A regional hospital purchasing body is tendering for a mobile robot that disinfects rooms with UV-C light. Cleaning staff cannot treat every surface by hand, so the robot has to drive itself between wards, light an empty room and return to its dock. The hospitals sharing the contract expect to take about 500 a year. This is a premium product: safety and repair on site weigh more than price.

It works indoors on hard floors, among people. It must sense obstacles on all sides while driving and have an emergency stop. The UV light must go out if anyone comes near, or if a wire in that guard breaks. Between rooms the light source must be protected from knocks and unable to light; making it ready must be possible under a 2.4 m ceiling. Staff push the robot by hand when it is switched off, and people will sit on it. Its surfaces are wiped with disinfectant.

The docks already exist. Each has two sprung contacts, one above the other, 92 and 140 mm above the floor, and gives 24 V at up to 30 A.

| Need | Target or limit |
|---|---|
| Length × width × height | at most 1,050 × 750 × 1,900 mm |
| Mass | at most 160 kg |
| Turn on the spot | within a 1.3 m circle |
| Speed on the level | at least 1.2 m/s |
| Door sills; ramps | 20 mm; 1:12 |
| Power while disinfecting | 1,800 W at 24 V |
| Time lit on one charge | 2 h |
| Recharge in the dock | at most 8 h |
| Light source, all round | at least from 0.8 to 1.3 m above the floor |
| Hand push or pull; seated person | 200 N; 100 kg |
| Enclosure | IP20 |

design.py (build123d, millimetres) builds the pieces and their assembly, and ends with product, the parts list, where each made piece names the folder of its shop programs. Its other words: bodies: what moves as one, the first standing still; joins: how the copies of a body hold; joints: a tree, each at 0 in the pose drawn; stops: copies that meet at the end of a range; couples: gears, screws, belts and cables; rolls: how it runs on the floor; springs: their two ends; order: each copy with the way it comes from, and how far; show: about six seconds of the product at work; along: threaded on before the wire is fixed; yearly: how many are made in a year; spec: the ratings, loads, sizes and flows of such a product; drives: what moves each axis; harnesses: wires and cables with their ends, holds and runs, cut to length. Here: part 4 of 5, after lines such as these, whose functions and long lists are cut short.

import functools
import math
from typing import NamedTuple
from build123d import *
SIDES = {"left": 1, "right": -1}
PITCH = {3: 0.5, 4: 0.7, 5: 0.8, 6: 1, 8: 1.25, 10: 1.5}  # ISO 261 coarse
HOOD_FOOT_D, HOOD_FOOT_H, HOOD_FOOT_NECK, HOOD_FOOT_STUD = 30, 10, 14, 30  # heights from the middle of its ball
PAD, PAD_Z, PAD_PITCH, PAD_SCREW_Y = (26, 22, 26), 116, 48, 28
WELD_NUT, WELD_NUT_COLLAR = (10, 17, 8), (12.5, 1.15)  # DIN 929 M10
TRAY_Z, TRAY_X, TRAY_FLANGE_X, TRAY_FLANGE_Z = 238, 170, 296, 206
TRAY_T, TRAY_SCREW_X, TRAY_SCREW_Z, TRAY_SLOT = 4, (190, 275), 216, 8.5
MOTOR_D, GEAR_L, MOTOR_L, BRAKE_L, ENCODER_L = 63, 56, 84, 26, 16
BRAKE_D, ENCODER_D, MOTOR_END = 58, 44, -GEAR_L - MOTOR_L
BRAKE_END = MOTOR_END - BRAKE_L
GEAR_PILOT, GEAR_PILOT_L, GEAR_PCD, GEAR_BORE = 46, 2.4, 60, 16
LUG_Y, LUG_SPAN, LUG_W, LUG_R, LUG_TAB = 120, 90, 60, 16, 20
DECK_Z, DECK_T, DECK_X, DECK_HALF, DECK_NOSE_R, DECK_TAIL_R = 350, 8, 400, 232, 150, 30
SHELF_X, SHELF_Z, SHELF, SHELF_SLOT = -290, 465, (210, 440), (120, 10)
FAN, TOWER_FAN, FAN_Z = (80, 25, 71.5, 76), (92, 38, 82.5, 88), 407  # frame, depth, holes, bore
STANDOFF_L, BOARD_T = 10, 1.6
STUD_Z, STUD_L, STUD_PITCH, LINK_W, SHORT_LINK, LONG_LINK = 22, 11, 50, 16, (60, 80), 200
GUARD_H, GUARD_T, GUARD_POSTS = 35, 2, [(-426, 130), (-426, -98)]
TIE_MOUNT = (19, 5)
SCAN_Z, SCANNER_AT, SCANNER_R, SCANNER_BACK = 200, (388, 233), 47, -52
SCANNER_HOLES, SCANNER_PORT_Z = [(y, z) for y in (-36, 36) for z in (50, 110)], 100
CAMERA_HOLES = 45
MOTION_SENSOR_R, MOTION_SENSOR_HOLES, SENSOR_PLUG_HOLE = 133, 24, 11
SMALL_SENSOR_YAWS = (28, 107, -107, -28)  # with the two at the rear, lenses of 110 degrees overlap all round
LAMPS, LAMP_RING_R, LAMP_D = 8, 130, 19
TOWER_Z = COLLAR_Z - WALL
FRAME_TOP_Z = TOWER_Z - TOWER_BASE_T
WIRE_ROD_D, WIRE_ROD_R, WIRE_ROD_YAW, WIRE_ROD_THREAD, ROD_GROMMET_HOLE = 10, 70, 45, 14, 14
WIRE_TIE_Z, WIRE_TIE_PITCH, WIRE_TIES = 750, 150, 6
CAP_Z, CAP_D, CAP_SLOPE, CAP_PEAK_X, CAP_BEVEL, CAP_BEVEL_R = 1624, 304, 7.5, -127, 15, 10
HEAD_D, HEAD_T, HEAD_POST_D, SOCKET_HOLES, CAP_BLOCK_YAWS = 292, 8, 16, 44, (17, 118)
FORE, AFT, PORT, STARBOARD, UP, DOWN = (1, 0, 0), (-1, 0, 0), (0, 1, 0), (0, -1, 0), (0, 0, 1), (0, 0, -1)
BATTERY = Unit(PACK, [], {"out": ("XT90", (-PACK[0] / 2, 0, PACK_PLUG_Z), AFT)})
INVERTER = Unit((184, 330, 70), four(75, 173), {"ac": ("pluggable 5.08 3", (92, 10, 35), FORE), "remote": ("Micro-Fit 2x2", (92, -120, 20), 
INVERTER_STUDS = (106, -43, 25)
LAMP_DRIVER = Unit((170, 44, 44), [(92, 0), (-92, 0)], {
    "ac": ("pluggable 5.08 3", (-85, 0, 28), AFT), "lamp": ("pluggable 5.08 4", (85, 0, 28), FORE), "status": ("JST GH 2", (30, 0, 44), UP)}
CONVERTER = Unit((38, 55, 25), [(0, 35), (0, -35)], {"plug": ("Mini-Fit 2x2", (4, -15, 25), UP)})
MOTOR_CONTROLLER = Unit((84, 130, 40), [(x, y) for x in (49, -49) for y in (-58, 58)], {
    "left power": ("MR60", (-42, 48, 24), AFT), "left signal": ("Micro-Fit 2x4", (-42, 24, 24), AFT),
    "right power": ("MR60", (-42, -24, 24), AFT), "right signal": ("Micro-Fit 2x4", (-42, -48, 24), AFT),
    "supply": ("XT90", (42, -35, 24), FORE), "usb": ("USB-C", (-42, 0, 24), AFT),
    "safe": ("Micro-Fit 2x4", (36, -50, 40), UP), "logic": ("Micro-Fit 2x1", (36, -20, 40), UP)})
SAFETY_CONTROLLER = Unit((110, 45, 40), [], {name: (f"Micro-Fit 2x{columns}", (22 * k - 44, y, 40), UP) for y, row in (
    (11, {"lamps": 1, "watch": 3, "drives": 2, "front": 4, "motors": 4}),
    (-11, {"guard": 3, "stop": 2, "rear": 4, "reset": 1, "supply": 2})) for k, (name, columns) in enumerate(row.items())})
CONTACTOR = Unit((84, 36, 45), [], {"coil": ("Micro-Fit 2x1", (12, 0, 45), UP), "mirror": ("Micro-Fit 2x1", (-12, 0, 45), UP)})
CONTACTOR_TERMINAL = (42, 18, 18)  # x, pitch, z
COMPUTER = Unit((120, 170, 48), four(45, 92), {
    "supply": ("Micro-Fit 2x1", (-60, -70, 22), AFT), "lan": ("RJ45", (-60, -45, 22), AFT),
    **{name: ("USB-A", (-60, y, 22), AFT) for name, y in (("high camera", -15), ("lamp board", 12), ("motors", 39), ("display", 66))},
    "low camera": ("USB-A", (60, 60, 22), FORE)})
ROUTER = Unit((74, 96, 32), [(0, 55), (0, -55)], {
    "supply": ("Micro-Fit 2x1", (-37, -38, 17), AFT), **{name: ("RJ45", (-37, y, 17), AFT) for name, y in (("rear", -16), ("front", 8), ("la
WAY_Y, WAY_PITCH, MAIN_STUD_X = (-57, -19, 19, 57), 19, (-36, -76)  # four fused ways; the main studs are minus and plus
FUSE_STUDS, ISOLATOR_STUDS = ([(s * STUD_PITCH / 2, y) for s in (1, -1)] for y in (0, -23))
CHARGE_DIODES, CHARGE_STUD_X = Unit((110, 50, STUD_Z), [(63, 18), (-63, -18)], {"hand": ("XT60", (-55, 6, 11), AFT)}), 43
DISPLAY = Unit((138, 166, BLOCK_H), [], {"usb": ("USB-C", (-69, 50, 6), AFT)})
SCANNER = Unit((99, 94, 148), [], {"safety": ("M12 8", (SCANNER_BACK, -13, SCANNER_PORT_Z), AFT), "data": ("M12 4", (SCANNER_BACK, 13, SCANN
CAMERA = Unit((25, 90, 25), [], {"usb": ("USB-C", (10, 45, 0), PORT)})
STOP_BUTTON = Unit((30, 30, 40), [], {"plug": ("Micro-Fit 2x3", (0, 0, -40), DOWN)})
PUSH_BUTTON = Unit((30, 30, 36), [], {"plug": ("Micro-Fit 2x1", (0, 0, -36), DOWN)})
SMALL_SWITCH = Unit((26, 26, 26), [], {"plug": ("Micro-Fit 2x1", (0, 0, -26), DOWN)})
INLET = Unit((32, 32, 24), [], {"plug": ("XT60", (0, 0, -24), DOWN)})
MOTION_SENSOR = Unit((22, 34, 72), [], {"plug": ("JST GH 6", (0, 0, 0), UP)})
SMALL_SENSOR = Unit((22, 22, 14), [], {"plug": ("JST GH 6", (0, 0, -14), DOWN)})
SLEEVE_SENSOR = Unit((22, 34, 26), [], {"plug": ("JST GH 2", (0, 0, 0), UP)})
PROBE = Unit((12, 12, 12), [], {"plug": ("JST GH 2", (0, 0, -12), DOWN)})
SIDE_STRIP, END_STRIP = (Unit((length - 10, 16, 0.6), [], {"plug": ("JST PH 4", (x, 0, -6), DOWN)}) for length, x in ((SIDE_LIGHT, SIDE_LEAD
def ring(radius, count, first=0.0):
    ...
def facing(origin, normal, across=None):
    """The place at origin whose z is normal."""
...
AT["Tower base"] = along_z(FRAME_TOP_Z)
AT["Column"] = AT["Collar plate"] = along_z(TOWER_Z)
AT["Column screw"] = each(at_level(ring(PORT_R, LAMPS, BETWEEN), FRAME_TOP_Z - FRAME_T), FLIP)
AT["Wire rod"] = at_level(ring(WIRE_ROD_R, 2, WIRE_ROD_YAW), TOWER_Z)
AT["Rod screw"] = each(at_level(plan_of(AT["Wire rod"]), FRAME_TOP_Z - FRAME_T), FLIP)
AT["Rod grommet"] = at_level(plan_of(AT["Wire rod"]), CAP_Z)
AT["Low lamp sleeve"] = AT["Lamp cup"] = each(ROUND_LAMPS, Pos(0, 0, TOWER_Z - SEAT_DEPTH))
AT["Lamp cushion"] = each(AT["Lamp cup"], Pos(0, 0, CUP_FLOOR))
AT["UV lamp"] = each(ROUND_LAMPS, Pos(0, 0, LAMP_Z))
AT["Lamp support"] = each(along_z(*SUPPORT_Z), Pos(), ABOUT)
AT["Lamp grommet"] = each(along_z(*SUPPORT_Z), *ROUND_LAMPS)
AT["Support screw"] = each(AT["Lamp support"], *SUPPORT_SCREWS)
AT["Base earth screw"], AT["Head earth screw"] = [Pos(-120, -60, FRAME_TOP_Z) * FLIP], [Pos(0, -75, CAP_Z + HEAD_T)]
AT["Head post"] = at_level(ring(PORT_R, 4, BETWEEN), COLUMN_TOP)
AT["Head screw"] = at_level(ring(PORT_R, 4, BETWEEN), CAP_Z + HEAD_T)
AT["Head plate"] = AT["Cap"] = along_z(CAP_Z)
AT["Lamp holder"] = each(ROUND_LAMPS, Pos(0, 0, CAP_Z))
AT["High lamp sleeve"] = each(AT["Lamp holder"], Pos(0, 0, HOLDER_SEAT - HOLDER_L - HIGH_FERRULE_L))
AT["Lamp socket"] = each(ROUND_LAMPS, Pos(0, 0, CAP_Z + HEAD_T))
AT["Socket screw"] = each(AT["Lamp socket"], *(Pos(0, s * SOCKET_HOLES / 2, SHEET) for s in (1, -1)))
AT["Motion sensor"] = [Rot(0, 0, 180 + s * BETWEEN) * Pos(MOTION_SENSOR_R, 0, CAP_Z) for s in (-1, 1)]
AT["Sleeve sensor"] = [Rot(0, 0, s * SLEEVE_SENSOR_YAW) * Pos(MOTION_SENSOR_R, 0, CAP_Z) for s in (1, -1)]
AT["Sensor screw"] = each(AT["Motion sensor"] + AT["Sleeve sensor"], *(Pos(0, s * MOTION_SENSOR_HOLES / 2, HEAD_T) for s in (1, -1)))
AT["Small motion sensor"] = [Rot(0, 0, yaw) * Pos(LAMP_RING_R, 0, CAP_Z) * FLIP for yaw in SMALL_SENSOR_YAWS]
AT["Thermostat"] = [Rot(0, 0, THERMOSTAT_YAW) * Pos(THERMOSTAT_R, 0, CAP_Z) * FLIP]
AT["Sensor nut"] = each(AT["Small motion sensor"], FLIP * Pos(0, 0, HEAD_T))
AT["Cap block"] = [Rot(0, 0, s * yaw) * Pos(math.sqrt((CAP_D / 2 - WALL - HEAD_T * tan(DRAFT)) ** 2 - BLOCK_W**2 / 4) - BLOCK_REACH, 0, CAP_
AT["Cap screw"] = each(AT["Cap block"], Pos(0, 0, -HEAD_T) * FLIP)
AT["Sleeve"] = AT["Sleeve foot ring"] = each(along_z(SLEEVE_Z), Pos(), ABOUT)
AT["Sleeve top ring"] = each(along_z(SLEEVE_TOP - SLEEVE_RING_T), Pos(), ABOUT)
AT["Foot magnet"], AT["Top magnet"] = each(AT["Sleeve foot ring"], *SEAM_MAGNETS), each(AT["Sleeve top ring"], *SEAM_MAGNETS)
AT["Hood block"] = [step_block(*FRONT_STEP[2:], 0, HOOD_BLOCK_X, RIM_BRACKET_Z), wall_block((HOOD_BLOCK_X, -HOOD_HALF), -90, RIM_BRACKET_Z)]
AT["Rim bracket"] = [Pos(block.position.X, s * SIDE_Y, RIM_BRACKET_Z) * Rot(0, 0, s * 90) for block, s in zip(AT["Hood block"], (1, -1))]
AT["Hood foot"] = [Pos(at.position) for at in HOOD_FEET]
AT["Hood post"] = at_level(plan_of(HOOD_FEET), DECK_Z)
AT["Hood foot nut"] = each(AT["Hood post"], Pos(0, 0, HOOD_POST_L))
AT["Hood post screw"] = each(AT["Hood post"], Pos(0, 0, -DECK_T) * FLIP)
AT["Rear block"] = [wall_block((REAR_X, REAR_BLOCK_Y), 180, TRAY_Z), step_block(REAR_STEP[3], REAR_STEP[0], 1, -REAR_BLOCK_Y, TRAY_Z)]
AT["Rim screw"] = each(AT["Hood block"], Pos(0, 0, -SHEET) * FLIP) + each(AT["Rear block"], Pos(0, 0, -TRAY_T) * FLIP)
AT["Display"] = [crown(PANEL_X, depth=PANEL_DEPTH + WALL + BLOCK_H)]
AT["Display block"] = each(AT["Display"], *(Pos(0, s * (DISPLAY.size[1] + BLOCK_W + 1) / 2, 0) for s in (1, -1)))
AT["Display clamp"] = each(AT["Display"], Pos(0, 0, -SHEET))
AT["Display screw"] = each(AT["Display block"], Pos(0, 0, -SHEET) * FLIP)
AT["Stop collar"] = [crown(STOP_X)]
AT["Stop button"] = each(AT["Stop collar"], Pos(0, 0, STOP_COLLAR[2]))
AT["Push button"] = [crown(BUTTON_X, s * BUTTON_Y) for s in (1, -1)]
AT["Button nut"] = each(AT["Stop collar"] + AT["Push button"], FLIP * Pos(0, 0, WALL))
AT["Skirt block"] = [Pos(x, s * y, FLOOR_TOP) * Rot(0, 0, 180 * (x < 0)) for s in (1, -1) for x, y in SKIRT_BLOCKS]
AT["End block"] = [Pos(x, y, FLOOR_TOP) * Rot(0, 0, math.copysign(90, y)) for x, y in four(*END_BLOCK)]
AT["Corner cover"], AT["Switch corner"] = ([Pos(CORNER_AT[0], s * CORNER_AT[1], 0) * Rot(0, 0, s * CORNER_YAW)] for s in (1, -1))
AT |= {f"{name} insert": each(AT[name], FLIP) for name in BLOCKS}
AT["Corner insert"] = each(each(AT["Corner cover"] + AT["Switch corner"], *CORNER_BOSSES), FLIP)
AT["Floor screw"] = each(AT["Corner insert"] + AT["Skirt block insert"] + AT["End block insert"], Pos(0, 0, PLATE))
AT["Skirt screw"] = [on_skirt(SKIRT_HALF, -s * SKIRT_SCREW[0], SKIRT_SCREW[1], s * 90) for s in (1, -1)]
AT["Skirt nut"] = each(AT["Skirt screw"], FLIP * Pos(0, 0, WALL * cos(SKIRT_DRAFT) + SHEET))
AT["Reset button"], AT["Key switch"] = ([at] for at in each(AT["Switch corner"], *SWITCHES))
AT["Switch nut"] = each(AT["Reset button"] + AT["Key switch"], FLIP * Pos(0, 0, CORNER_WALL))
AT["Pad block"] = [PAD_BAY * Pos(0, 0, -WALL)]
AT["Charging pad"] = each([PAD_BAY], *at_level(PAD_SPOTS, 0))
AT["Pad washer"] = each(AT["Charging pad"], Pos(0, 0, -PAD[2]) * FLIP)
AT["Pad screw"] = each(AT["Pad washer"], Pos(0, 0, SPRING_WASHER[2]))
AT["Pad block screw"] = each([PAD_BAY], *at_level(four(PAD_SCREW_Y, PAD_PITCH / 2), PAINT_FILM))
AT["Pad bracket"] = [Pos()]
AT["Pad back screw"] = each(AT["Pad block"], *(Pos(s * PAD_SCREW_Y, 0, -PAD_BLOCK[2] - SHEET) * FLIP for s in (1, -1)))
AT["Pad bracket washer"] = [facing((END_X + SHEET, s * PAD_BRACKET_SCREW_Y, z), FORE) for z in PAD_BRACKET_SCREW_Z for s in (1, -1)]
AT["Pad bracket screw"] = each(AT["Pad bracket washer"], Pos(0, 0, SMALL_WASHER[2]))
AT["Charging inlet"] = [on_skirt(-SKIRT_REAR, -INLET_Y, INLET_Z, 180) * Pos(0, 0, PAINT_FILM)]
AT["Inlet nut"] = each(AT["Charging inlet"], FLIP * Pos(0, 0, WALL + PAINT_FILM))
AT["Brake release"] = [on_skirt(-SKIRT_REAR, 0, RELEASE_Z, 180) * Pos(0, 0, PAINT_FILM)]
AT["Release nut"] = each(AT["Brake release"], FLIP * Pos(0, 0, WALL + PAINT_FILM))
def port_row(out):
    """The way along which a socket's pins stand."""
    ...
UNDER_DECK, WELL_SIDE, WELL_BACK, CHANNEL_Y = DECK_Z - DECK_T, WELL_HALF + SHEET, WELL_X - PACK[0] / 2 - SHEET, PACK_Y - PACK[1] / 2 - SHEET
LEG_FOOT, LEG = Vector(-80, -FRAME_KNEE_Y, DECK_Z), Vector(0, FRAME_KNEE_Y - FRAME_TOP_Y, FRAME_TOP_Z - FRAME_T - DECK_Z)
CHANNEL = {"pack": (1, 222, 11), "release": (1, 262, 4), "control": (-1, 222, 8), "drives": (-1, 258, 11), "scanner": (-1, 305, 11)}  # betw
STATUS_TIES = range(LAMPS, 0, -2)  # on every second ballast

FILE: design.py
TIES = {  # name: the copy that the mount sticks to, where, the way it faces, the way of the bundle, the bundle's diameter
    **{f"{side} drive": ("Well back-1", (WELL_BACK, s * 65, 112), AFT, UP, 11) for side, s in SIDES.items()},
    "brakes": ("Well back-1", (WELL_BACK, 0, 85), AFT, UP, 4),
    **{f"{name} wall {n}": (f"Pack wall-{1 + (s < 0)}", (x, s * CHANNEL_Y, z), (0, -s, 0), FORE, d) for name, (s, z, d) in CHANNEL.items() for n, x in enumerate((-55, 55), 1)},
    **{f"{name} well {n}": (f"Battery well-{k}", (s * x, -s * WELL_SIDE, z), (0, -s, 0), FORE, d)
       for k, s, name, d in ((1, 1, "front", 14), (2, -1, "rear", 8)) for n, x, z in ((1, 285, 132), (2, 205, 115))},
    "tray": ("Control tray-1", (184, -112, TRAY_Z), UP, FORE, 6),
    "under control tray": ("Control tray-1", (235, -140, TRAY_Z - TRAY_T), DOWN, FORE, 4),
    "under power tray": ("Power tray-1", (-235, 125, TRAY_Z - TRAY_T), DOWN, FORE, 4),
    "front scanner deck": ("Deck-1", (235, 110, UNDER_DECK), DOWN, (1, 1, 0), 11),
    "rear scanner deck": ("Deck-1", (-235, -110, UNDER_DECK), DOWN, (2, 1, 0), 11),
    "stop deck": ("Deck-1", (290, -50, DECK_Z), UP, FORE, 6),
    "button deck": ("Deck-1", (60, -125, DECK_Z), UP, FORE, 4),
    "guard deck": ("Deck-1", (70, 62, DECK_Z), UP, FORE, 4),
    **{f"{side} fan {n}": ("Deck-1", (x, s * y, DECK_Z), UP, way, 3) for side, s in SIDES.items() for n, x, y, way in ((1, -64, 122, PORT), (2, -135, 190, (1, -s, 0)))},
    "coil deck": ("Deck-1", (-52, 55, DECK_Z), UP, PORT, 3),
    "watch deck": ("Deck-1", (20, 92, DECK_Z), UP, FORE, 5),
    "remote deck": ("Deck-1", (-125, -112, DECK_Z), UP, FORE, 4),
    "status deck": ("Deck-1", (-150, -150, DECK_Z), UP, (1, 1, 0), 2),
    **{f"status {k}": (f"Lamp driver-{k}", tuple((AT["Lamp driver"][k - 1] * Pos(70, 0, LAMP_DRIVER.size[2])).position), UP, PORT, 2) for k in STATUS_TIES},
    **{f"shelf {n}": ("Driver shelf-1", (x, 208, SHELF_Z), DOWN, FORE, 6) for n, x in enumerate((-215, -365), 1)},
    **{f"leg {end}": ("Tower frame-1", tuple(LEG_FOOT + LEG * part), (0, LEG.Z, -LEG.Y), tuple(LEG), 2) for end, part in (("low", 0.3), ("high", 0.75))},
    **{f"{name} fan": ("Tower fan-1", (way[0] * TOWER_FAN[0] / 2, way[1] * TOWER_FAN[0] / 2, FRAME_TOP_Z - 31), way, UP, d) for name, way, d in (("lamps", AFT, 10), ("sensors", PORT, 4), ("earth", STARBOARD, 2))},
}
ROD_TIES = {  # name: the wire rod, the middle of the bundle beside it
    f"{name} rod {n + 1}": (f"Wire rod-{rod}", AT["Wire rod"][rod - 1].position + Vector(side) * (WIRE_ROD_D + d) / 2 + Vector(0, 0, WIRE_TIE_Z - TOWER_Z + n * WIRE_TIE_PITCH + lift))
    for name, rod, side, d, lift in (("sensors", 1, AFT, 4, 0), ("lamps", 2, PORT, 10, 0), ("earth", 2, FORE, 2, 20)) for n in range(WIRE_TIES)}
AT["Tie mount"] = [facing(at, normal, along) for _, at, normal, along, _ in TIES.values()]
MOUNTS = {name: f"Tie mount-{k}" for k, name in enumerate(TIES, 1)}


def mounts_on(*pieces):
    return [MOUNTS[name] for name, (host, *_) in TIES.items() if host.rpartition("-")[0] in pieces]


def end(copy, by, at, out, row=None, **words):
    """A harness's end, given in the coordinates of the piece that it is on."""
    name, _, number = copy.rpartition("-")
    place = AT[name][int(number) - 1] * facing(at, out, row or port_row(out))
    return {"on": copy, "by": by, "at": list(place.position), "out": list(place.z_axis.direction), "row": list(place.x_axis.direction), **words}


def plug(copy, unit, port, **words):
    return end(copy, *unit.ports[port], keyed="labels", **words)


def safety(port):
    return plug("Safety controller-1", SAFETY_CONTROLLER, port)


def header(board, ref):
    return {"board": f"{board} board-1", "ref": ref, "keyed": "labels"}


def fused_way(distributor, way):
    return end(f"Distributor-{distributor}", "ring M6", (0, WAY_Y[way], STUD_Z), FORE, pitch=WAY_PITCH)


def diode_studs(sign):
    return end("Charge diodes-1", "ring M6", (sign * CHARGE_STUD_X, 0, STUD_Z), (sign, 0, 0), pitch=WAY_PITCH)


def earth(screw, out):
    """A toothed ring lug, which bites through the anodising."""
    return end(screw, "ring M4", (0, 0, 0), out, UP)


def poles(contactor, sign):
    x, pitch, z = CONTACTOR_TERMINAL
    return end(contactor, "ferrule", (sign * x, 0, z), (sign, 0, 0), pitch=pitch)


def cores(a, b, size, amps, *nets, first=(1, 1)):
    """Wires from pin to pin; each net is given with its colour."""
    return [[net, f"{a}.{first[0] + k}", f"{b}.{first[1] + k}", f"{size} {colour}", amps] for k, (net, colour) in enumerate(map(str.split, nets))]


def cable(kind, d, a, b, amps, *nets):
    """Eight cores, coloured to DIN 47100."""
    colours = ("white", "brown", "green", "yellow", "grey", "pink", "blue", "red")
    return {"kind": kind, "d": d, "from": a, "to": b, "cores": [[net, str(k), str(k), colour, amps] for k, (net, colour) in enumerate(zip(nets, colours), 1)]}


def supply(a, b, rail, size, amps):
    return cores(a, b, size, amps, "GND black", f"{rail} red")


def ready_made(kind, a, b):
    return {"kind": f"{kind} cable", "d": {"USB": 4, "Cat6": 5}[kind], "from": a, "to": b}


def harness(name, after, ends, runs, wires=(), cables=(), breakouts=None, cover=None):
    holds = {key: {"at": at, "along": along} for key, (at, along) in (breakouts or {}).items()}
    for key, (_, at, normal, along, d) in TIES.items():
        if any(key in run for run in runs):
            holds[key] = {"tie": MOUNTS[key], "at": list(Vector(at) + Vector(normal).normalized() * (TIE_MOUNT[1] + d / 2)), "along": list(Vector(along).normalized())}
    holds |= {key: {"tie": rod, "at": list(at), "along": UP} for key, (rod, at) in ROD_TIES.items() if any(key in run for run in runs)}
    return {"name": name, "after": after, "ends": ends, "holds": holds, "runs": [{"via": run, "cover": cover} if cover else run for run in runs], "wires": list(wires), "cables": list(cables)}


def link(name, after, a, b, way, wires=(), kind=None, cover=None):
    """A harness with only the two ends a and b."""
    return harness(name, after, {"a": a, "b": b}, [["a", *way, "b"]], wires, [ready_made(kind, "a", "b")] if kind else [], cover=cover)


def up_the_rod(name):
    """The stretch of a run from its lowest tie on a wire rod to its highest."""
    first, *others = (key for key in ROD_TIES if key.startswith(name))
    return [first, *(step for tie in others for step in (WIRE_TIE_PITCH, tie))]


def tower_harness(name, below, *parts, **words):
    """Laid on the bench before the column goes on. The ends and ties named in below wait until the mast stands on the deck."""
    laid = harness(name, RODS_ON, *parts, **words)
    for key in below:
        (laid["ends"] | laid["holds"])[key]["after"] = MAST_ON
    return laid


def pack_lead(pack, way, route):
    return link(f"Pack {pack}", TRAYS_IN, plug(f"Battery-{pack}", BATTERY, "out", after=f"Battery-{pack}"), fused_way(1, way), route, supply("a", "b", "+BAT", "6 mm2 silicone", 25))


def usb(port, device, route):
    return link(f"USB {port}", MAST_ON, plug("Computer-1", COMPUTER, port), device, route, kind="USB")


def drive_harness(n, side, breakout, runs):
    ends = {
        "motor": end(f"Motor stator-{n}", "lead", (MOTOR_D / 2, 0, MOTOR_END + 22), FORE, UP, pitch=4.2),
        "encoder": end(f"Motor encoder-{n}", "lead", (ENCODER_D / 2, 0, BRAKE_END - ENCODER_L / 2), FORE, UP, pitch=1),
        **{port: plug("Motor controller-1", MOTOR_CONTROLLER, f"{side} {port}") for port in ("power", "signal")},
    }
    wires = cores("motor", "power", "2.5 mm2 silicone", 15, f"U{n} blue", f"V{n} brown", f"W{n} grey")
    encoder = cable("8x0.08 screened robot cable", 4.6, "encoder", "signal", 0.05, *(f"ENC{n}_{net}" for net in ("0V", "5V", "A", "B", "INDEX", "HALL_U", "HALL_V", "HALL_W")))
    return harness(f"{side.capitalize()} drive", TRAYS_IN, ends, runs, wires, [encoder], {"y": (breakout, UP)}, cover="ties")


def scanner_harness(n, where, runs):
    ends = {**{port: plug(f"Scanner-{n}", SCANNER, port) for port in SCANNER.ports}, "controller": safety(where), "router": plug("Router-1", ROUTER, where)}
    control = cable("8x0.14 cable", 4.9, "safety", "controller", 0.3, f"FIELD{n}A", "+24V_SAFETY", f"FIELD{n}B", f"FIELD{n}C", f"OSSD{n}A", f"OSSD{n}B", "GND", f"FIELD{n}D")
    return harness(f"{where.capitalize()} scanner", DECK_FITTED, ends, runs, cables=[control, ready_made("Cat6", "data", "router")])


def light_lead(name, strip, unit, ref, route):
    wires = cores("a", "b", "AWG24", 0.2, "+24V_LAMPS black", "RED red", "GREEN green", "BLUE blue")
    return link(f"{name} light", DECK_FITTED, plug(strip, unit, "plug"), header("Lamp", ref), route, wires, cover="sleeve")


def guard_wires():
    """Each motion sensor passes the supply on to the next; their contacts, and those of the probes, lie in series."""
    size, sensors, probes = "AWG26 PTFE", list(WATCHERS), list(PROBES)
    wires = [wire for k, (a, b) in enumerate(zip(["controller", *sensors], sensors)) for wire in cores(a, b, size, 0.06, "GND black", "+24V_SAFETY red", f"MOTION{k} white", first=(4 if k else 1, 1))]
    wires.append([f"MOTION{len(sensors)}", f"{sensors[-1]}.6", "controller.4", f"{size} white", 0.01])
    outs, ins = ["controller.5", *(f"{name}.2" for name in probes)], [*(f"{name}.1" for name in probes), "controller.6"]
    return wires + [[f"TOWER{k}", a, b, f"{size} blue", 0.01] for k, (a, b) in enumerate(zip(outs, ins))]


TRAYS_IN, DECK_FITTED, SHELF_ON, RODS_ON, MAST_ON = "@control tray", "@lamp rail", "Driver screw-1", "Rod screw-1", "Frame screw-1"
BALLASTS = range(1, LAMPS + 1)
WATCHERS = {"m1": plug("Motion sensor-1", MOTION_SENSOR, "plug"), "m2": plug("Motion sensor-2", MOTION_SENSOR, "plug"),
            **{f"m{k + 2}": plug(f"Small motion sensor-{k}", SMALL_SENSOR, "plug") for k in range(1, len(SMALL_SENSOR_YAWS) + 1)}}
PROBES = {**{side: plug(f"Sleeve sensor-{k}", SLEEVE_SENSOR, "plug") for k, side in enumerate(SIDES, 1)}, "heat": plug("Thermostat-1", PROBE, "plug")}
HARNESSES = [
    # Platform
    pack_lead(1, 1, [115, (115, 12, 200), "pack wall 2", 115, "pack wall 1", 190, (-110, 45, 235), (-160, 80, 262)]),
    pack_lead(2, 0, [185, (-120, 5, 215), (-150, 35, 256)]),
    pack_lead(3, 3, [130]),
    pack_lead(4, 2, [365, (-165, -100, 303), (-182, -40, 302), (-178, 40, 302), (-150, 88, 292), (-168, 117, 272)]),
    link("Drive feed", TRAYS_IN, fused_way(2, 2), poles("Drive contactor-1", -1), [185, (-150, -76, 256), (-105, -35, 254), "drives wall 1", 115, "drives wall 2", 170], supply("a", "b", "+BAT", "6 mm2 silicone", 30)),
    link("Control feed", TRAYS_IN, fused_way(2, 1), header("Power", "J1"),
         [215, (-150, -108, 245), (-108, -45, 222), "control wall 1", 115, "control wall 2", 305, (112, -50, 228), (145, -140, 262), (200, -178, 306)], supply("a", "b", "+BAT", "2.5 mm2 silicone", 7)),
    link("Charge", TRAYS_IN, diode_studs(-1), fused_way(2, 0), [305, (-105, -18, 183), (-135, -80, 192), (-140, -135, 228), (-170, -156, 262)], supply("a", "b", "+BAT", "10 mm2 silicone", 30)),
    link("Drive supply", TRAYS_IN, poles("Drive contactor-1", 1), plug("Motor controller-1", MOTOR_CONTROLLER, "supply"), [140, (364, 34, 263)], cores("a", "b", "6 mm2 silicone", 30, "-DRIVE black", "+DRIVE red")),
    link("Converter", TRAYS_IN, header("Power", "J10"), plug("Converter-1", CONVERTER, "plug"), [185, (345, -172, 305), (378, -140, 305), (368, -100, 305)],
         cores("a", "b", "AWG16 silicone", 7, "+24V_STANDBY orange", "GND black", "MAIN red", "GND black")),
    link("Drive logic", TRAYS_IN, header("Power", "J8"), plug("Motor controller-1", MOTOR_CONTROLLER, "logic"), [260, (335, -80, 300), (335, 50, 315)], supply("a", "b", "+24V_DRIVES", "AWG22", 0.3)),
    harness("Drive coil", TRAYS_IN, {"controller": safety("drives"), **{port: plug("Drive contactor-1", CONTACTOR, port) for port in CONTACTOR.ports}},
            [["controller", 65, (268, -21, 318), "coil"], ["controller", 65, (256, -21, 318), "mirror"]],
            supply("controller", "coil", "DRIVES_ON", "AWG22", 0.2) + cores("controller", "mirror", "AWG22", 0.01, "TEST3 brown", "DRIVES_OPEN white", first=(3, 1))),
    harness("Drive safety", TRAYS_IN, {"a": safety("motors"), "b": plug("Motor controller-1", MOTOR_CONTROLLER, "safe")}, [["a", 140, (304, 10, 328), "b"]],
            cables=[cable("8x0.14 cable", 4.9, "a", "b", 0.05, "GND", "RAMP_DOWN", "TORQUE1", "TORQUE2", "ENC1_A", "ENC1_B", "ENC2_A", "ENC2_B")]),
    link("Safety supply", TRAYS_IN, header("Power", "J7"), safety("supply"), [95, (300, -80, 314)], cores("a", "b", "AWG20", 2, "GND black", "+24V_SAFETY red", "LIFT_BRAKES blue", "WARNING white")),
    drive_harness(1, "left", (140, 120, 228), [["motor", 155, "left drive"], ["encoder", 165, "left drive"], ["left drive", 145, (148, 67, 152), "y"], ["y", 90, "power"], ["y", 85, "signal"]]),
    drive_harness(2, "right", (140, 50, 240), [["motor", 155, "right drive"], ["encoder", 165, "right drive"], ["right drive", 205, (148, -63, 152), (148, -35, 205), (148, 15, 222), "y"], ["y", 85, "power"], ["y", 80, "signal"]]),
    harness("Brakes", TRAYS_IN, {"board": header("Power", "J9"), **{side: end(f"Motor brake-{n}", "lead", (BRAKE_D / 2, 0, MOTOR_END - BRAKE_L / 2), FORE, UP, pitch=1.5) for n, side in enumerate(SIDES, 1)}},
            [["left", 150, "brakes"], ["right", 150, "brakes"], ["brakes", 390, (140, -58, 135), (138, -68, 155), (155, -140, 235), (200, -160, 292), (240, -162, 296), "board"]],
            [wire for k, side in enumerate(SIDES) for wire in cores("board", side, "AWG24 PTFE", 0.4, "GND black", "BRAKES red", first=(1 + 2 * k, 1))], cover="sleeve"),
    link("Key", TRAYS_IN, plug("Key switch-1", SMALL_SWITCH, "plug"), header("Power", "J3"), [155, (352, -146, 205), (355, -137, 236), (344, -138, 288)], cores("a", "b", "AWG22", 0.1, "KEY_ON white", "KEY red")),
    link("Reset", TRAYS_IN, plug("Reset button-1", SMALL_SWITCH, "plug"), safety("reset"),
         [270, (338, -165, 200), (349, -133, 236), (345, -125, 295), (290, -90, 324)], cores("a", "b", "AWG22", 0.1, "RESET white", "+24V_SAFETY red")),
    harness("Pads", TRAYS_IN, {"diodes": diode_studs(1), **{pole: end(f"Charging pad-{k}", "ring M6", (0, 0, -PAD[2]), AFT, DOWN) for k, pole in enumerate(("plus", "minus"), 1)}},
            [["plus", 75, "y"], ["minus", 75, "y"], ["y", 190, (395, -125, 128), (352, -132, 135), "front well 1", 85, "front well 2", 275, (132, -110, 152), (122, -85, 190), (108, -22, 184), "diodes"]],
            [["GND", "minus.1", "diodes.1", "10 mm2 silicone black", 30], ["+DOCK", "plus.1", "diodes.2", "10 mm2 silicone red", 30]], breakouts={"y": ((422, -75, 118), STARBOARD)}, cover="braid"),
    harness("Rear panel", TRAYS_IN, {"inlet": plug("Charging inlet-1", INLET, "plug"), "diodes": plug("Charge diodes-1", CHARGE_DIODES, "hand"), "switch": plug("Brake release-1", SMALL_SWITCH, "plug"), "board": header("Power", "J2")},
            [["inlet", 60, "y1"], ["switch", 170, (-400, 40, 132), (-395, 110, 132), "y1"], ["y1", 90, "rear well 1", 85, "rear well 2", 155, (-155, 82, 118), (-140, 55, 152), "y2"], ["y2", 60, "diodes"],
             ["y2", 110, (-92, 25, 235), "release wall 1", 115, "release wall 2", 370, (115, 0, 280), (165, -120, 300), (262, -142, 305), "board"]],
            supply("inlet", "diodes", "+CHARGER", "1.5 mm2 silicone", 10) + cores("switch", "board", "AWG22", 0.8, "RELEASE red", "RELEASED white"),
            breakouts={"y1": ((-362, 130, 132), FORE), "y2": ((-115, 28, 182), (1, -1, 0))}, cover="braid"),
    # Between platform and deck
    link("Inverter feed", TRAYS_IN, fused_way(2, 3), end("Inverter-1", "ring M6", INVERTER_STUDS, FORE, pitch=WAY_PITCH, after=DECK_FITTED),
         [200, (-140, -43, 300), (-140, -43, 346)], supply("a", "b", "+BAT", "25 mm2 silicone", 83)),

    harness("Control supplies", DECK_FITTED, {**{ref: header("Power", ref) for ref in ("J4", "J5", "J6")}, "lamps": header("Lamp", "J1"), "router": plug("Router-1", ROUTER, "supply"), "computer": plug("Computer-1", COMPUTER, "supply")},
            [["J4", 70, (215, -108, 275), "tray"], ["J5", 115, (228, -118, 292), "tray"], ["J6", 145, (240, -126, 296), "tray"],
             ["tray", 270, (118, -80, 346), (80, -66, 408), "lamps"], ["tray", 225, (146, -132, 346), "router"], ["tray", 250, (146, -30, 346), "computer"]],
            cores("J4", "lamps", "AWG22", 1.5, "GND black", "+24V_LAMPS red", "VOLTS white") + supply("J5", "router", "+24V_ROUTER", "AWG22", 0.2) + supply("J6", "computer", "+24V_PC", "AWG20", 2), cover="ties"),
    scanner_harness(1, "front", [["safety", 120, "front scanner deck"], ["data", 115, "front scanner deck"],
                                 ["front scanner deck", 220, (215, 50, 330), (278, 5, 332), "controller"], ["front scanner deck", 365, (185, 10, 305), (150, -70, 298), (135, -102, 346), "router"]]),
    scanner_harness(2, "rear", [["safety", 120, "rear scanner deck"], ["data", 115, "rear scanner deck"], ["rear scanner deck", 220, (-140, -80, 325), (-102, -35, 310), "scanner wall 1", 115, "scanner wall 2"],
                                ["scanner wall 2", 255, (160, -75, 315), (225, -80, 330), "controller"], ["scanner wall 2", 250, (115, -60, 300), (130, -122, 346), "router"]]),
    link("Lamp enable", DECK_FITTED, safety("lamps"), header("Lamp", "J3"), [250, (190, -38, 324), (114, -44, 346), (75, -44, 404)], supply("a", "b", "SAFE", "AWG22", 0.1)),
    harness("Lamp watch", DECK_FITTED, {"controller": safety("watch"), "coil": plug("Lamp contactor-2", CONTACTOR, "coil"), **{f"mirror {k}": plug(f"Lamp contactor-{k}", CONTACTOR, "mirror") for k in (1, 2)}},
            [["controller", 315, (215, -15, 325), (122, 70, 335), (112, 88, 358), "watch deck", 145, "y"], ["y", 55, "mirror 1"], ["y", 105, (-140, 85, 445), "mirror 2"], ["y", 115, (-140, 112, 448), "coil"]],
            supply("controller", "coil", "SAFE2", "AWG22", 0.1) + [wire for k in (1, 2) for wire in cores("controller", f"mirror {k}", "AWG22", 0.01, f"TEST{k + 3} brown", f"LAMPS_OPEN{k} white", first=(1 + 2 * k, 1))],
            breakouts={"y": ((-85, 90, 435), AFT)}, cover="ties"),
    harness("Stop", MAST_ON, {"controller": safety("stop"), "board": header("Power", "J11"), "button": plug("Stop button-1", STOP_BUTTON, "plug")},
            [["controller", 70, "y"], ["board", 145, (222, -110, 322), "y"], ["y", 215, (146, -56, 346), "stop deck", 270, (400, -45, 385), (400, 15, 410), "button"]],
            cores("controller", "button", "AWG22", 0.1, "TEST1 brown", "STOP1 white", "TEST2 blue", "STOP2 black") + cores("board", "button", "AWG22", 0.8, "RELEASED red", "BY_HAND grey", first=(1, 5)),
            breakouts={"y": ((190, -60, 330), AFT)}, cover="yellow sleeve"),
    light_lead("Right", "Side LED strip-2", SIDE_STRIP, "J7", [360, (112, -165, 205), (110, -112, 346), (70, -95, 402)]),
    light_lead("Left", "Side LED strip-1", SIDE_STRIP, "J8", [450, (112, 165, 205), (110, 125, 300), (108, 30, 346), (50, 10, 405)]),
    light_lead("Front", "End LED strip-1", END_STRIP, "J11", [175, "under control tray", 375, (125, -105, 240), (110, -100, 346), (70, -85, 402)]),
    light_lead("Rear", "End LED strip-2", END_STRIP, "J12", [175, "under power tray", 465, (-140, 110, 232), (-108, 70, 290), (-124, -14, 346), (-70, -18, 404)]),
    # Deck
    link("Network", DECK_FITTED, plug("Computer-1", COMPUTER, "lan"), plug("Router-1", ROUTER, "lan"), [150, (170, -36, 392)], kind="Cat6"),
    usb("motors", plug("Motor controller-1", MOTOR_CONTROLLER, "usb"), [205, (140, 96, 346), (150, 104, 285)]),
    usb("lamp board", header("Lamp", "J2"), [165]),
    usb("low camera", plug("Camera-1", CAMERA, "usb"), [140, (412, 110, 346), (418, 98, 305)]),
    usb("high camera", plug("Camera-2", CAMERA, "usb"), [285, (165, 50, 420), (146, 90, 560)]),
    usb("display", plug("Display-1", DISPLAY, "usb"), [360, (150, 150, 420), (125, 125, 480), (160, 55, 525)]),
    link("Lamp coil", DECK_FITTED, header("Lamp", "J4"), plug("Lamp contactor-1", CONTACTOR, "coil"), [80, "coil deck", 160, (-85, 112, 428)], cores("a", "b", "AWG22", 0.1, "COIL black", "SAFE red")),
    link("Inverter remote", DECK_FITTED, header("Lamp", "J5"), plug("Inverter-1", INVERTER, "remote"), [130, (-60, -85, 398), "remote deck", 80], cores("a", "b", "AWG22", 0.1, "GND black", "INVERTER white", "GND black", "MAINS_OK grey")),
    harness("Fans", SHELF_ON, {"board": header("Lamp", "J6"), **{side: end(f"Fan-{k}", "lead", (s * FAN[0] / 2, 25, FAN[1] / 2), (s, 0, 0), pitch=1.5) for k, (side, s) in enumerate(SIDES.items(), 1)}},
            [["board", 175, (-70, 30, 385), "left fan 1", 105, "left fan 2", 135, "left"], ["board", 120, (-70, -60, 380), "right fan 1", 105, "right fan 2", 135, "right"]],
            [wire for k, side in enumerate(SIDES) for wire in cores("board", side, "AWG24", 0.13, "FANS black", "+24V_LAMPS red", first=(1 + 2 * k, 1))]),
    link("Tower fan", MAST_ON, header("Lamp", "J9"), end("Tower fan-1", "lead", (TOWER_FAN[0] / 2, 0, TOWER_FAN[1] - 8), FORE, pitch=1.5), [255, (70, 0, 560)],
         cores("a", "b", "AWG24", 0.5, "FANS black", "+24V_LAMPS red"), cover="sleeve"),
    harness("Buttons", MAST_ON, {"board": header("Lamp", "J10"), **{side: plug(f"Push button-{k}", PUSH_BUTTON, "plug") for k, side in enumerate(SIDES, 1)}},
            [["board", 105, "button deck", 220, (150, -110, 420), "y"], ["y", 285, (300, 90, 410), "left"], ["y", 245, (330, -130, 400), "right"]],
            cores("board", "left", "AWG24", 0.01, "GND black", "BUTTON_L white") + cores("board", "right", "AWG24", 0.01, "GND black", "BUTTON_R grey", first=(3, 1)), breakouts={"y": ((230, -60, 425), FORE)}, cover="sleeve"),
    # Lamps and head
    link("Lamp bridge", DECK_FITTED, poles("Lamp contactor-1", 1), poles("Lamp contactor-2", 1), [75, (-140, 172, 380)], cores("a", "b", "1 mm2 600 V", 6.7, "L_HALF brown", "N_HALF blue")),
    harness("Lamp mains", SHELF_ON, {"inverter": plug("Inverter-1", INVERTER, "ac"), "line": poles("Lamp contactor-1", -1), "load": poles("Lamp contactor-2", -1), "earth": earth("Deck earth screw-1", AFT),
                                     **{f"d{k}": plug(f"Lamp driver-{k}", LAMP_DRIVER, "ac") for k in BALLASTS}},
            [["inverter", 100, "line"], ["inverter", 100, "earth"], ["inverter", 255, (-180, 30, 415), (-182, 150, 440), "shelf 1"], ["load", 250, (-165, 35, 400), (-172, 70, 425), (-175, 160, 440), "shelf 1"],
             ["shelf 1", 155, "shelf 2", 100, (-410, 205, 470), "d1"],
             *([f"d{k}", 82, f"d{k + 1}"] for k in BALLASTS[:-1])],
            [*cores("inverter", "line", "1 mm2 600 V", 6.7, "L brown", "N blue"), *cores("load", "d1", "1 mm2 600 V", 6.7, "L_ON brown", "N_ON blue"),
             *(["PE", "inverter.3", to, "1 mm2 600 V green-yellow"] for to in ("earth.1", "d1.3")),
             *(wire for k in BALLASTS[:-1] for wire in cores(f"d{k}", f"d{k + 1}", "1 mm2 600 V", round(0.84 * (LAMPS - k), 1), "L_ON brown", "N_ON blue", "PE green-yellow"))]),
    harness("Lamp status", SHELF_ON, {"board": header("Lamp", "J13"), **{f"d{k}": plug(f"Lamp driver-{k}", LAMP_DRIVER, "status") for k in BALLASTS}},
            [["board", 160, (-75, -90, 390), "status deck", 240, (-172, -190, 470), (-200, -215, 518), f"status {LAMPS}"], *([f"status {k}", 2 * DRIVER_PITCH, f"status {k - 2}"] for k in STATUS_TIES[:-1]),
             *([f"status {k}", length, f"d{k - n}"] for k in STATUS_TIES for n, length in enumerate((65, 90)))],
            [[net, a, b, "AWG26 PTFE grey", 0.01] for net, a, b in (
                ("GND", "board.1", "d1.1"), *((f"LIT{k}", f"d{k}.2", f"d{k + 1}.1") for k in BALLASTS[:-1]), ("ALL_LIT", f"d{LAMPS}.2", "board.2"))]),
    tower_harness("Lamp leads", [f"d{k}" for k in BALLASTS],
            {**{f"d{k}": plug(f"Lamp driver-{k}", LAMP_DRIVER, "lamp") for k in BALLASTS}, **{f"s{k}": end(f"Lamp socket-{k}", "spring", (-LAMP_D / 2, 0, 8), AFT, pitch=2) for k in BALLASTS}},
            [*([f"d{k}", length, "lamps fan"] for k, length in zip(BALLASTS, (300, 255, 220, 200, 200, 220, 255, 300))),
             ["lamps fan", 168, (-61, 0, 626), *up_the_rod("lamps"), 150, "y"], *(["y", 125, f"s{k}"] for k in BALLASTS)],
            [wire for k in BALLASTS for wire in cores(f"d{k}", f"s{k}", "0.5 mm2 PTFE 600 V", 2.1, *(f"LAMP{k}{pin} white" for pin in "ABCD"))], breakouts={"y": ((0, 0, CAP_Z), UP)}, cover="grey braid"),
    tower_harness("Tower earth", ["deck"], {"deck": earth("Deck earth screw-2", AFT), "base": earth("Base earth screw-1", AFT), "head": earth("Head earth screw-1", PORT)},
            [["deck", 110, "leg low", 135, "leg high", 135, (-140, -85, 605), "base"],
             ["base", 195, (-140, -55, 600), (-70, -55, 575), (-12, -52, 578), "earth fan", 192, (0, -62, 626), *up_the_rod("earth"), 172, (0, -40, CAP_Z), "head"]],
            [["PE", f"{a}.1", f"{b}.1", "1 mm2 PTFE 600 V green-yellow"] for a, b in (("deck", "base"), ("base", "head"))]),
    tower_harness("Lamp guard", ["controller", "guard deck"], {"controller": safety("guard"), **WATCHERS, **PROBES},
            [["controller", 240, (195, -50, 318), (130, 20, 325), (112, 55, 356), "guard deck", 285, (5, 58, 420), "sensors fan", 172, (0, 62, 626), *up_the_rod("sensors"), 160, "y"],
             *(["y", length, name] for name, length in zip([*WATCHERS, *PROBES], (135, 165, 165, 120, 200, 200, 145, 215, 100)))],
            guard_wires(), breakouts={"y": ((-14, 36, CAP_Z + 2 * HEAD_T), UP)}, cover="twisted"),
]


# ---------------------------------------------------------------- Parts list

STEEL, ALUMINIUM, BENT_ALUMINIUM = "mild steel S235", "aluminium 6061-T6", "aluminium 5052-H32"
WHITE, GREY = "#ecece7 paint", "#c4c5c3 paint"  # RAL 9003 and RAL 7047
ANODISED_BLACK = "#161618 anodised aluminium"
CASTER = "swivel castor 125 x 32, double ball race, plate 70 x 78"
DRIVE = "brushless DC motor 24 V 300 W 4600 rpm with planetary gearbox 20:1, holding brake, and encoder with Hall tracks"
# The screws of the running gear, the deck and the tower are also held by medium threadlocker
SCREWS = {
    "ISO4762 M3x6": ["Board screw"],
    "ISO4762 M3x8": ["Camera screw"],
    "ISO4762 M3x10": ["Socket screw"],
    "ISO4762 M3x16": ["Sensor screw"],
    "ISO4762 M4x6": ["Rail screw"],
    "ISO4762 M4x8": ["Deck earth screw", "Base earth screw", "Head earth screw", "Guard screw"],
    "ISO4762 M4x10": ["Power unit screw", "Controller screw", "Diode screw", "Hanger screw", "High hanger screw", "Fan wall screw", "Shelf screw", "Driver screw"],
    "ISO4762 M4x12": ["Deck unit screw"],
    "ISO4762 M4x30": ["Fan screw"],
    "ISO4762 M4x45": ["Tower fan screw"],
    "ISO4762 M5x10": ["Scanner screw", "Rim screw", "Display screw"],
    "ISO4762 M5x12": ["Floor screw", "Pad back screw", "Pad bracket screw"],
    "ISO4762 M5x16": ["Cap screw"],
    "ISO4762 M5x25": ["Rod screw"],
    "ISO4762 M5x50": ["Housing screw"],
    "ISO4762 M6x12": ["Frame screw", "Pad screw"],
    "ISO4762 M6x16": ["End wall screw"],
    "ISO4762 M8x25": ["Hood post screw"],
    "ISO4762 M8x35": ["Column screw"],
    "ISO4762 M8x80": ["Head screw"],
    "ISO4762 M10x25": ["Deck bolt"],
    "ISO7380 M3x6": ["Support screw", "Diffuser screw"],
    "ISO7380 M4x16": ["Pad block screw"],
    "ISO7380 M5x10": ["Skirt screw"],
    "ISO7380 M5x12": ["Tray screw"],
    "ISO7380 M6x10": ["Side bar screw"],
    "ISO7380 M8x16": ["Post screw", "Droop screw"],
    "ISO7380 M8x20": ["Caster screw", "Wheel screw"],
}
SCREW_SIZE = {name: size for size, names in SCREWS.items() for name in names}


def made(folder, material, finish):
    return {"folder": folder, "material": material, "finish": finish}


def bought(name, finish=None, material=None, grams=None, threads=None):
    facts = {"bought": name, "finish": finish, "material": material, "grams": grams, "threads": threads}
    return {key: value for key, value in facts.items() if value}


def thread(d, z0, z1, points=((0, 0),), male=False, pitch=None):
    return [{"male": male, "d": d, "pitch": pitch or PITCH[d], "from": [x, y, z0], "to": [x, y, z1]} for x, y in points]


def back_threads(d, x, depth, points):
    return [{"male": False, "d": d, "pitch": PITCH[d], "from": [x, y, z], "to": [x + depth, y, z]} for y, z in points]


def studs(points):
    return thread(6, STUD_Z, STUD_Z + STUD_L, points, male=True)


SENSOR_THREADS = thread(3, 0, -10, [(0, s * MOTION_SENSOR_HOLES / 2) for s in (1, -1)])
PIECES = {
    "Chassis plate": made("chassis_plate", STEEL, "black paint"),
    "Side wall": made("side_wall", STEEL, "black paint"),
    "Mirrored side wall": made("mirrored_side_wall", STEEL, "black paint"),
    "Side bar": made("side_bar", STEEL, "black paint"),
    "End wall": made("end_wall", STEEL, "black paint"),
    "Battery well": made("battery_well", STEEL, "black paint"),
    "Well back": made("well_back", STEEL, "black paint"),
    "Well ear": made("well_ear", STEEL, "black paint"),
    "Pack wall": made("pack_wall", STEEL, "black paint"),
    "Pack stop": made("pack_stop", STEEL, "black paint"),
    "Pivot lug": made("pivot_lug", STEEL, "black paint"),
    "Rim bracket": made("rim_bracket", STEEL, "black paint"),
    "Cover rest": made("cover_rest", STEEL, "black paint"),
    "Left hood rest": made("left_hood_rest", "structural steel S355", "black paint"),
    "Right hood rest": made("right_hood_rest", "structural steel S355", "black paint"),
    "Left rear rest": made("left_rear_rest", "structural steel S355", "black paint"),
    "Right rear rest": made("right_rear_rest", "structural steel S355", "black paint"),
    "Skirt bracket": made("skirt_bracket", STEEL, "black paint"),
    "Weld nut": bought("weld nut DIN 929 M10", "black paint", "steel", 10, thread(10, -WELD_NUT_COLLAR[1], WELD_NUT[2])),
    "Floor grommet": bought("rubber grommet 26 x 32 x 5", "black rubber", "rubber EPDM", 5),
    "Tray grommet": bought("push-in rubber grommet 17 x 23 x 4", "black rubber", "rubber EPDM", 2),
    "Tray edge strip": bought("self-adhesive rubber grommet strip for 4 thick, 380 long", "black rubber", "rubber EPDM", 6),
    "Frame grommet": bought("push-in rubber grommet 17 x 23 x 4", "black rubber", "rubber EPDM", 2),
    "Caster mount": bought(CASTER, "blackened steel", "steel", 280),
    "Caster fork": bought(CASTER, "black paint", "steel", 420),
    "Caster wheel": bought(CASTER, "#5c5c5a plastic", "PP", 300),
    "Caster washer": bought("ISO7089 M8"),
    "Caster nut": bought("ISO7040 M8"),
    "Skirt nut": bought("CLINCH M5"),
    "Swing arm": made("swing_arm", "structural steel S355", "black paint"),
    "Spring seat": made("spring_seat", "structural steel S355", "black paint"),
    "Pivot tube": made("pivot_tube", STEEL, "black paint"),
    "Pivot bush": bought("flanged plain bush 12 x 14 x 12", "bronze", "sintered bronze", 5),
    "Pivot bolt": bought("shoulder screw ISO 7379 12 x 90, hardened and ground", "blackened steel", "steel", 105, thread(10, -LUG_SPAN, -LUG_SPAN - 16, male=True)),
    "Pivot nut": bought("ISO7040 M10"),
    "Spring post": made("spring_post", "free-cutting steel 11SMnPb30", "zinc steel"),
    "Wheel spring": made("wheel_spring", "spring steel", "blackened steel"),
    "Droop buffer": bought("rubber buffer ring 11.5 x 28 x 4, 70 Shore A", "black rubber", "rubber EPDM", 2),
    "Droop washer": made("end_washer", STEEL, "zinc steel"),
    "Wheel washer": made("end_washer", STEEL, "zinc steel"),
    "Gear case": bought(DRIVE, "steel", "steel", 620, thread(5, 0, -14, ring(GEAR_PCD / 2, 4, 45))),
    "Planet carrier": bought(DRIVE, "steel", "steel", 380),
    "Motor stator": bought(DRIVE, "black paint", "steel", 1050),
    "Motor rotor": bought(DRIVE, "steel", "steel", 380),
    "Motor brake": bought(DRIVE, "zinc steel", "steel", 380),
    "Motor encoder": bought(DRIVE, "black plastic", "steel", 40),
    "Bearing housing": made("bearing_housing", ALUMINIUM, "aluminium"),
    "Wheel hub": made("wheel_hub", ALUMINIUM, "aluminium"),
    "Bearing inner ring": bought("BEARING 6004"),
    "Bearing outer ring": bought("BEARING 6004"),
    "Inner spacer": made("inner_spacer", "free-cutting steel 11SMnPb30", "blackened steel"),
    "Outer spacer": made("outer_spacer", "free-cutting steel 11SMnPb30", "blackened steel"),
    "Wheel shaft": made("wheel_shaft", "steel C45", "blackened steel"),
    "Gear key": bought("parallel key DIN 6885 A 5 x 5 x 20", "steel", "steel", 4),
    "Wheel key": bought("parallel key DIN 6885 A 6 x 6 x 20", "steel", "steel", 5),
    "Wheel lock washer": bought("pair of wedge lock washers DIN 25201 M8", "zinc steel", "steel", 2),
    "Tread": made("tread", "TPU", "dark grey rubber"),
    "Battery": bought("lithium NMC battery pack 24 V 48 Ah with BMS, protection, thermistor and fuse", "#2d5f9e plastic", "ABS", 8300),
    "Battery pad": made("battery_pad", "foam", "black foam"),
    "Power tray": made("power_tray", STEEL, "zinc steel"),
    "Control tray": made("control_tray", STEEL, "zinc steel"),
    "Tray shim": made("tray_shim", "stainless steel 304", "stainless steel"),
    "Distributor": bought("two-pole DC distributor 150 A with four MIDI fuses", "black plastic", "PA6-GF30", 620, studs([(x, 0) for x in MAIN_STUD_X])),
    "Main fuse": bought("MEGA fuse 125 A in its holder", "black plastic", "PA6-GF30", 110, studs(FUSE_STUDS)),
    "Isolator": bought("battery isolator switch 48 V 150 A", "black plastic", "PA6-GF30", 320, studs(ISOLATOR_STUDS)),
    "Plus link": made("plus_link", "copper", "copper"),
    "Minus link": made("minus_link", "copper", "copper"),
    "Fuse link": made("minus_link", "copper", "copper"),
    "Bus guard": made("bus_guard", "PC", "clear"),
    "Guard post": bought("nylon hexagon spacer M4 x 35, male and female", "white plastic", "PA6", 2, thread(4, 0, -6, male=True) + thread(4, GUARD_H, GUARD_H - 7)),
    "Charge diodes": bought("ideal-diode battery combiner 24 V, inputs 40 A and 10 A (fused), 2 W", "aluminium", "aluminium", 240),
    "Link nut": bought("serrated flange nut DIN 6923 M6", "zinc steel", "steel", 3, thread(6, 0, 6)),
    "Rail": bought("mounting rail EN 60715 35 x 7.5 x 120", "zinc steel", "steel", 42),
    "Rail stop": bought("end clamp with rail clip, 6 wide", "grey plastic", "PA6", 6),
    "Motor controller": bought("two-channel brushless motor controller 24 V (18 to 36), 2 x 45 A peak, with two-channel safe torque off, precharge, brake chopper, and isolated logic supply and USB", "aluminium", "aluminium", 650),
    "Safety controller": bought("safety controller 24 V 3 W with speed monitor, relay output for the brakes and rail clip", "yellow plastic", "PC", 290),
    "Converter": bought("potted buck-boost DC converter, 18 to 36 in, 24 V 8 A out", "aluminium", "aluminium", 110),
    "Drive contactor": bought("two-pole DC contactor 100 A, coil 24 V, with mirror contact and rail clip", "light grey plastic", "PA6-GF30", 240),
    "Lamp contactor": bought("two-pole contactor 230 V 25 A, coil 24 V, with mirror contact and rail clip", "light grey plastic", "PA6-GF30", 230),
    "Power board": made("power_board", "FR4", "green plastic"),
    "Lamp board": made("lamp_board", "FR4", "green plastic"),
    "Standoff": bought("hexagon spacer M3 x 10, male and female", "brass", "brass", 2, thread(3, 0, -6, male=True) + thread(3, STANDOFF_L, STANDOFF_L - 7)),
    "Side LED strip": bought("self-adhesive RGB LED strip 24 V 4.3 W, 600 long", "white plastic", "PET", 14),
    "End LED strip": bought("self-adhesive RGB LED strip 24 V 1.7 W, 230 long", "white plastic", "PET", 6),
    "Side diffuser": made("side_diffuser", "acrylic", "#7a30e8 plastic"),
    "End diffuser": made("end_diffuser", "acrylic", "#7a30e8 plastic"),
    "Deck": made("deck", ALUMINIUM, "aluminium"),
    "Deck washer": bought("ISO7089 M10"),
    "Long edge strip": bought("rubber grommet strip for 8 thick, 660 long", "black rubber", "rubber EPDM", 14),
    "Short edge strip": bought("rubber grommet strip for 8 thick, 260 long", "black rubber", "rubber EPDM", 5),
    "Scanner": bought("safety laser scanner, 270 degrees, 24 V 6 W", "black plastic", "aluminium", 1200, back_threads(5, SCANNER_BACK, 10, SCANNER_HOLES)),
    "Scanner bracket": made("scanner_bracket", BENT_ALUMINIUM, "aluminium"),
    "Low camera bracket": made("low_camera_bracket", BENT_ALUMINIUM, "aluminium"),
    "High camera bracket": made("high_camera_bracket", BENT_ALUMINIUM, "aluminium"),
    "Fan wall": made("fan_wall", BENT_ALUMINIUM, "aluminium"),
    "Baffle": made("baffle", BENT_ALUMINIUM, "aluminium"),
    "Tower frame": made("tower_frame", BENT_ALUMINIUM, "aluminium"),
    "Camera": bought("depth camera, USB 5 V 2 W", "aluminium", "aluminium", 72, back_threads(3, 0, 7, [(s * CAMERA_HOLES / 2, 0) for s in (1, -1)])),
    "Inverter": bought("sine inverter 24 V (20 to 32) to 230 V 2 kW with overload and earth-fault trip and status contact", "#3b4f78 paint", "aluminium", 4600),
    "Computer": bought("fanless computer 24 V 35 W with inertial sensor", "dark grey paint", "aluminium", 1500),
    "Router": bought("wireless router 24 V 5 W", "grey paint", "aluminium", 260),
    "Fan": bought("fan 80 x 25, 24 V 3 W, with finger guards", "black plastic", "PBT-GF30", 85),
    "Fan nut": bought("CLINCH M4"),
    "Tower fan": bought("fan 92 x 38, 24 V 12 W, 170 m3/h, with finger guards", "black plastic", "PBT-GF30", 190),
    "Tower fan nut": bought("CLINCH M4"),
    "Shelf nut": bought("CLINCH M4"),
    "Driver shelf": made("driver_shelf", ALUMINIUM, "aluminium"),
    "Lamp driver": bought("electronic ballast 230 V, 180 W 2.1 A, with status contact", "aluminium", "aluminium", 620),
    "Tower base": made("tower_base", ALUMINIUM, "aluminium"),
    "Collar plate": made("collar_plate", BENT_ALUMINIUM, WHITE),
    "Column": made("column", "aluminium 6063-T6", "polished aluminium"),
    "Wire rod": made("wire_rod", ALUMINIUM, "aluminium"),
    "Rod grommet": bought("push-in silicone grommet 10 x 14 x 8", "black rubber", "silicone", 1),
    "Low lamp sleeve": made("low_lamp_sleeve", "stainless steel 304", "polished stainless steel"),
    "High lamp sleeve": made("high_lamp_sleeve", "stainless steel 304", "polished stainless steel"),
    "Lamp support": made("lamp_support", "stainless steel 304", "polished stainless steel"),
    "Lamp cup": made("lamp_cup", "PTFE", "white plastic"),
    "Lamp cushion": made("lamp_cushion", "silicone", "white rubber"),  # silicone sponge
    "Lamp grommet": bought("silicone grommet strip for 1.5 thick, 50 long", "white rubber", "silicone", 2),
    "Head post": made("head_post", ALUMINIUM, ANODISED_BLACK),
    "Head plate": made("head_plate", ALUMINIUM, ANODISED_BLACK),
    "Lamp holder": made("lamp_holder", ALUMINIUM, ANODISED_BLACK),
    "UV lamp": bought("amalgam UV-C lamp 254 nm 180 W 2.1 A, G10q", "#8fc4ff glass", "glass", 190),
    "Lamp socket": bought("ceramic socket G10q with push-in terminals", "white ceramic", "ceramic", 32),
    "Motion sensor": bought("passive infrared motion sensor 24 V with break contact", "white plastic", "ASA", 35, SENSOR_THREADS),
    "Small motion sensor": bought("passive infrared motion sensor M16, 24 V, with break contact", "black plastic", "aluminium", 28, thread(16, 0, -14, male=True, pitch=1)),
    "Sensor nut": bought("panel nut M16 x 1", "nickel", "brass", 3, thread(16, 0, 3, pitch=1)),
    "Sleeve sensor": bought("swing-lever detector switch 24 V 0.1 A, 0.4 N at full travel, with break contact", "black plastic", "PBT-GF30", 20, SENSOR_THREADS),
    "Thermostat": bought("screw-in thermostat M8 with stem 6 x 120, 24 V 1 A, opens at 70 C", "stainless steel", "stainless steel 304", 22, thread(8, 0, -12, male=True)),
    "Cap": made("cap", "ABS", WHITE),
    "Hood": made("hood", "ABS", WHITE),
    "Left skirt": made("left_skirt", "ABS", WHITE),
    "Right skirt": made("right_skirt", "ABS", WHITE),
    "Front end cover": made("front_end_cover", "ABS", WHITE),
    "Rear end cover": made("rear_end_cover", "ABS", WHITE),
    "Rear cover": made("rear_cover", "ABS", GREY),
    "Sleeve": made("sleeve", "PC", "#ecece7 plastic"),
    "Sleeve foot ring": made("sleeve_foot_ring", "PC", "#ecece7 plastic"),
    "Sleeve top ring": made("sleeve_top_ring", "PC", "#ecece7 plastic"),
    "Foot magnet": bought("neodymium magnet 6 x 6", "nickel", "steel", 1.3),
    "Top magnet": bought("neodymium magnet 6 x 6", "nickel", "steel", 1.3),
    "Low camera bezel": made("low_camera_bezel", "PA12", "#ecece7 plastic"),
    "High camera bezel": made("high_camera_bezel", "PA12", "#ecece7 plastic"),
    "Corner cover": made("corner_cover", "PA12", "black plastic"),
    "Switch corner": made("switch_corner", "PA12", "black plastic"),
    "Hood post": made("hood_post", ALUMINIUM, "aluminium"),
    "Hood foot": bought("swivel levelling foot 30 with rubber pad, stud M8 x 30", "black plastic", "steel", 28, thread(8, -HOOD_FOOT_NECK, -HOOD_FOOT_NECK - HOOD_FOOT_STUD, male=True)),
    "Hood foot nut": bought("ISO4032 M8"),
    "Hood block": made("hood_block", "ABS", "white plastic"),
    "Rear block": made("rear_block", "ABS", "white plastic"),
    "Display block": made("cover_block", "ABS", "white plastic"),
    "Skirt block": made("cover_block", "ABS", "white plastic"),
    "End block": made("cover_block", "ABS", "white plastic"),
    "Cap block": made("cover_block", "ABS", "white plastic"),
    "Hood block insert": bought("INSERT M5x8"),
    "Rear block insert": bought("INSERT M5x8"),
    "Display block insert": bought("INSERT M5x8"),
    "Skirt block insert": bought("INSERT M5x8"),
    "End block insert": bought("INSERT M5x8"),
    "Cap block insert": bought("INSERT M5x8"),
    "Corner insert": bought("INSERT M5x8"),
    "Display": bought("touch display 8 inch, USB-C 5 V 5 W", "black plastic", "PC", 380),
    "Display clamp": made("display_clamp", BENT_ALUMINIUM, "aluminium"),
    "Stop button": bought("emergency stop button 22 mm, three break contacts, 24 V 2 A", "#c0281e plastic", "PA6", 48, thread(22, 0, -20, male=True, pitch=1)),
    "Stop collar": bought("backing ring for an emergency stop, 22 mm", "#d8a818 plastic", "PC", 1),
    "Push button": bought("push button 22 mm, 24 V 2 A", "black plastic", "PA6", 30, thread(22, 0, -20, male=True, pitch=1)),
    "Button nut": bought("panel nut M22 x 1", "black plastic", "PA6", 2, thread(22, 0, 5, pitch=1)),
    "Reset button": bought("push button 16 mm, 24 V 2 A", "#d8a818 plastic", "PA6", 12, thread(16, 0, -16, male=True, pitch=1)),
    "Key switch": bought("key switch 16 mm, 24 V 2 A", "chrome", "zinc", 25, thread(16, 0, -16, male=True, pitch=1)),
    "Switch nut": bought("panel nut M16 x 1", "nickel", "brass", 3, thread(16, 0, 3, pitch=1)),
    "Pad block": made("pad_block", "acetal (POM)", "black plastic"),
    "Pad bracket": made("pad_bracket", STEEL, "black paint"),
    "Pad bracket washer": bought("ISO7089 M5"),
    "Charging pad": made("charging_pad", "copper", "#303032 nickel"),
    "Pad washer": bought("conical spring washer DIN 6796 M6", "zinc steel", "steel", 1.4),
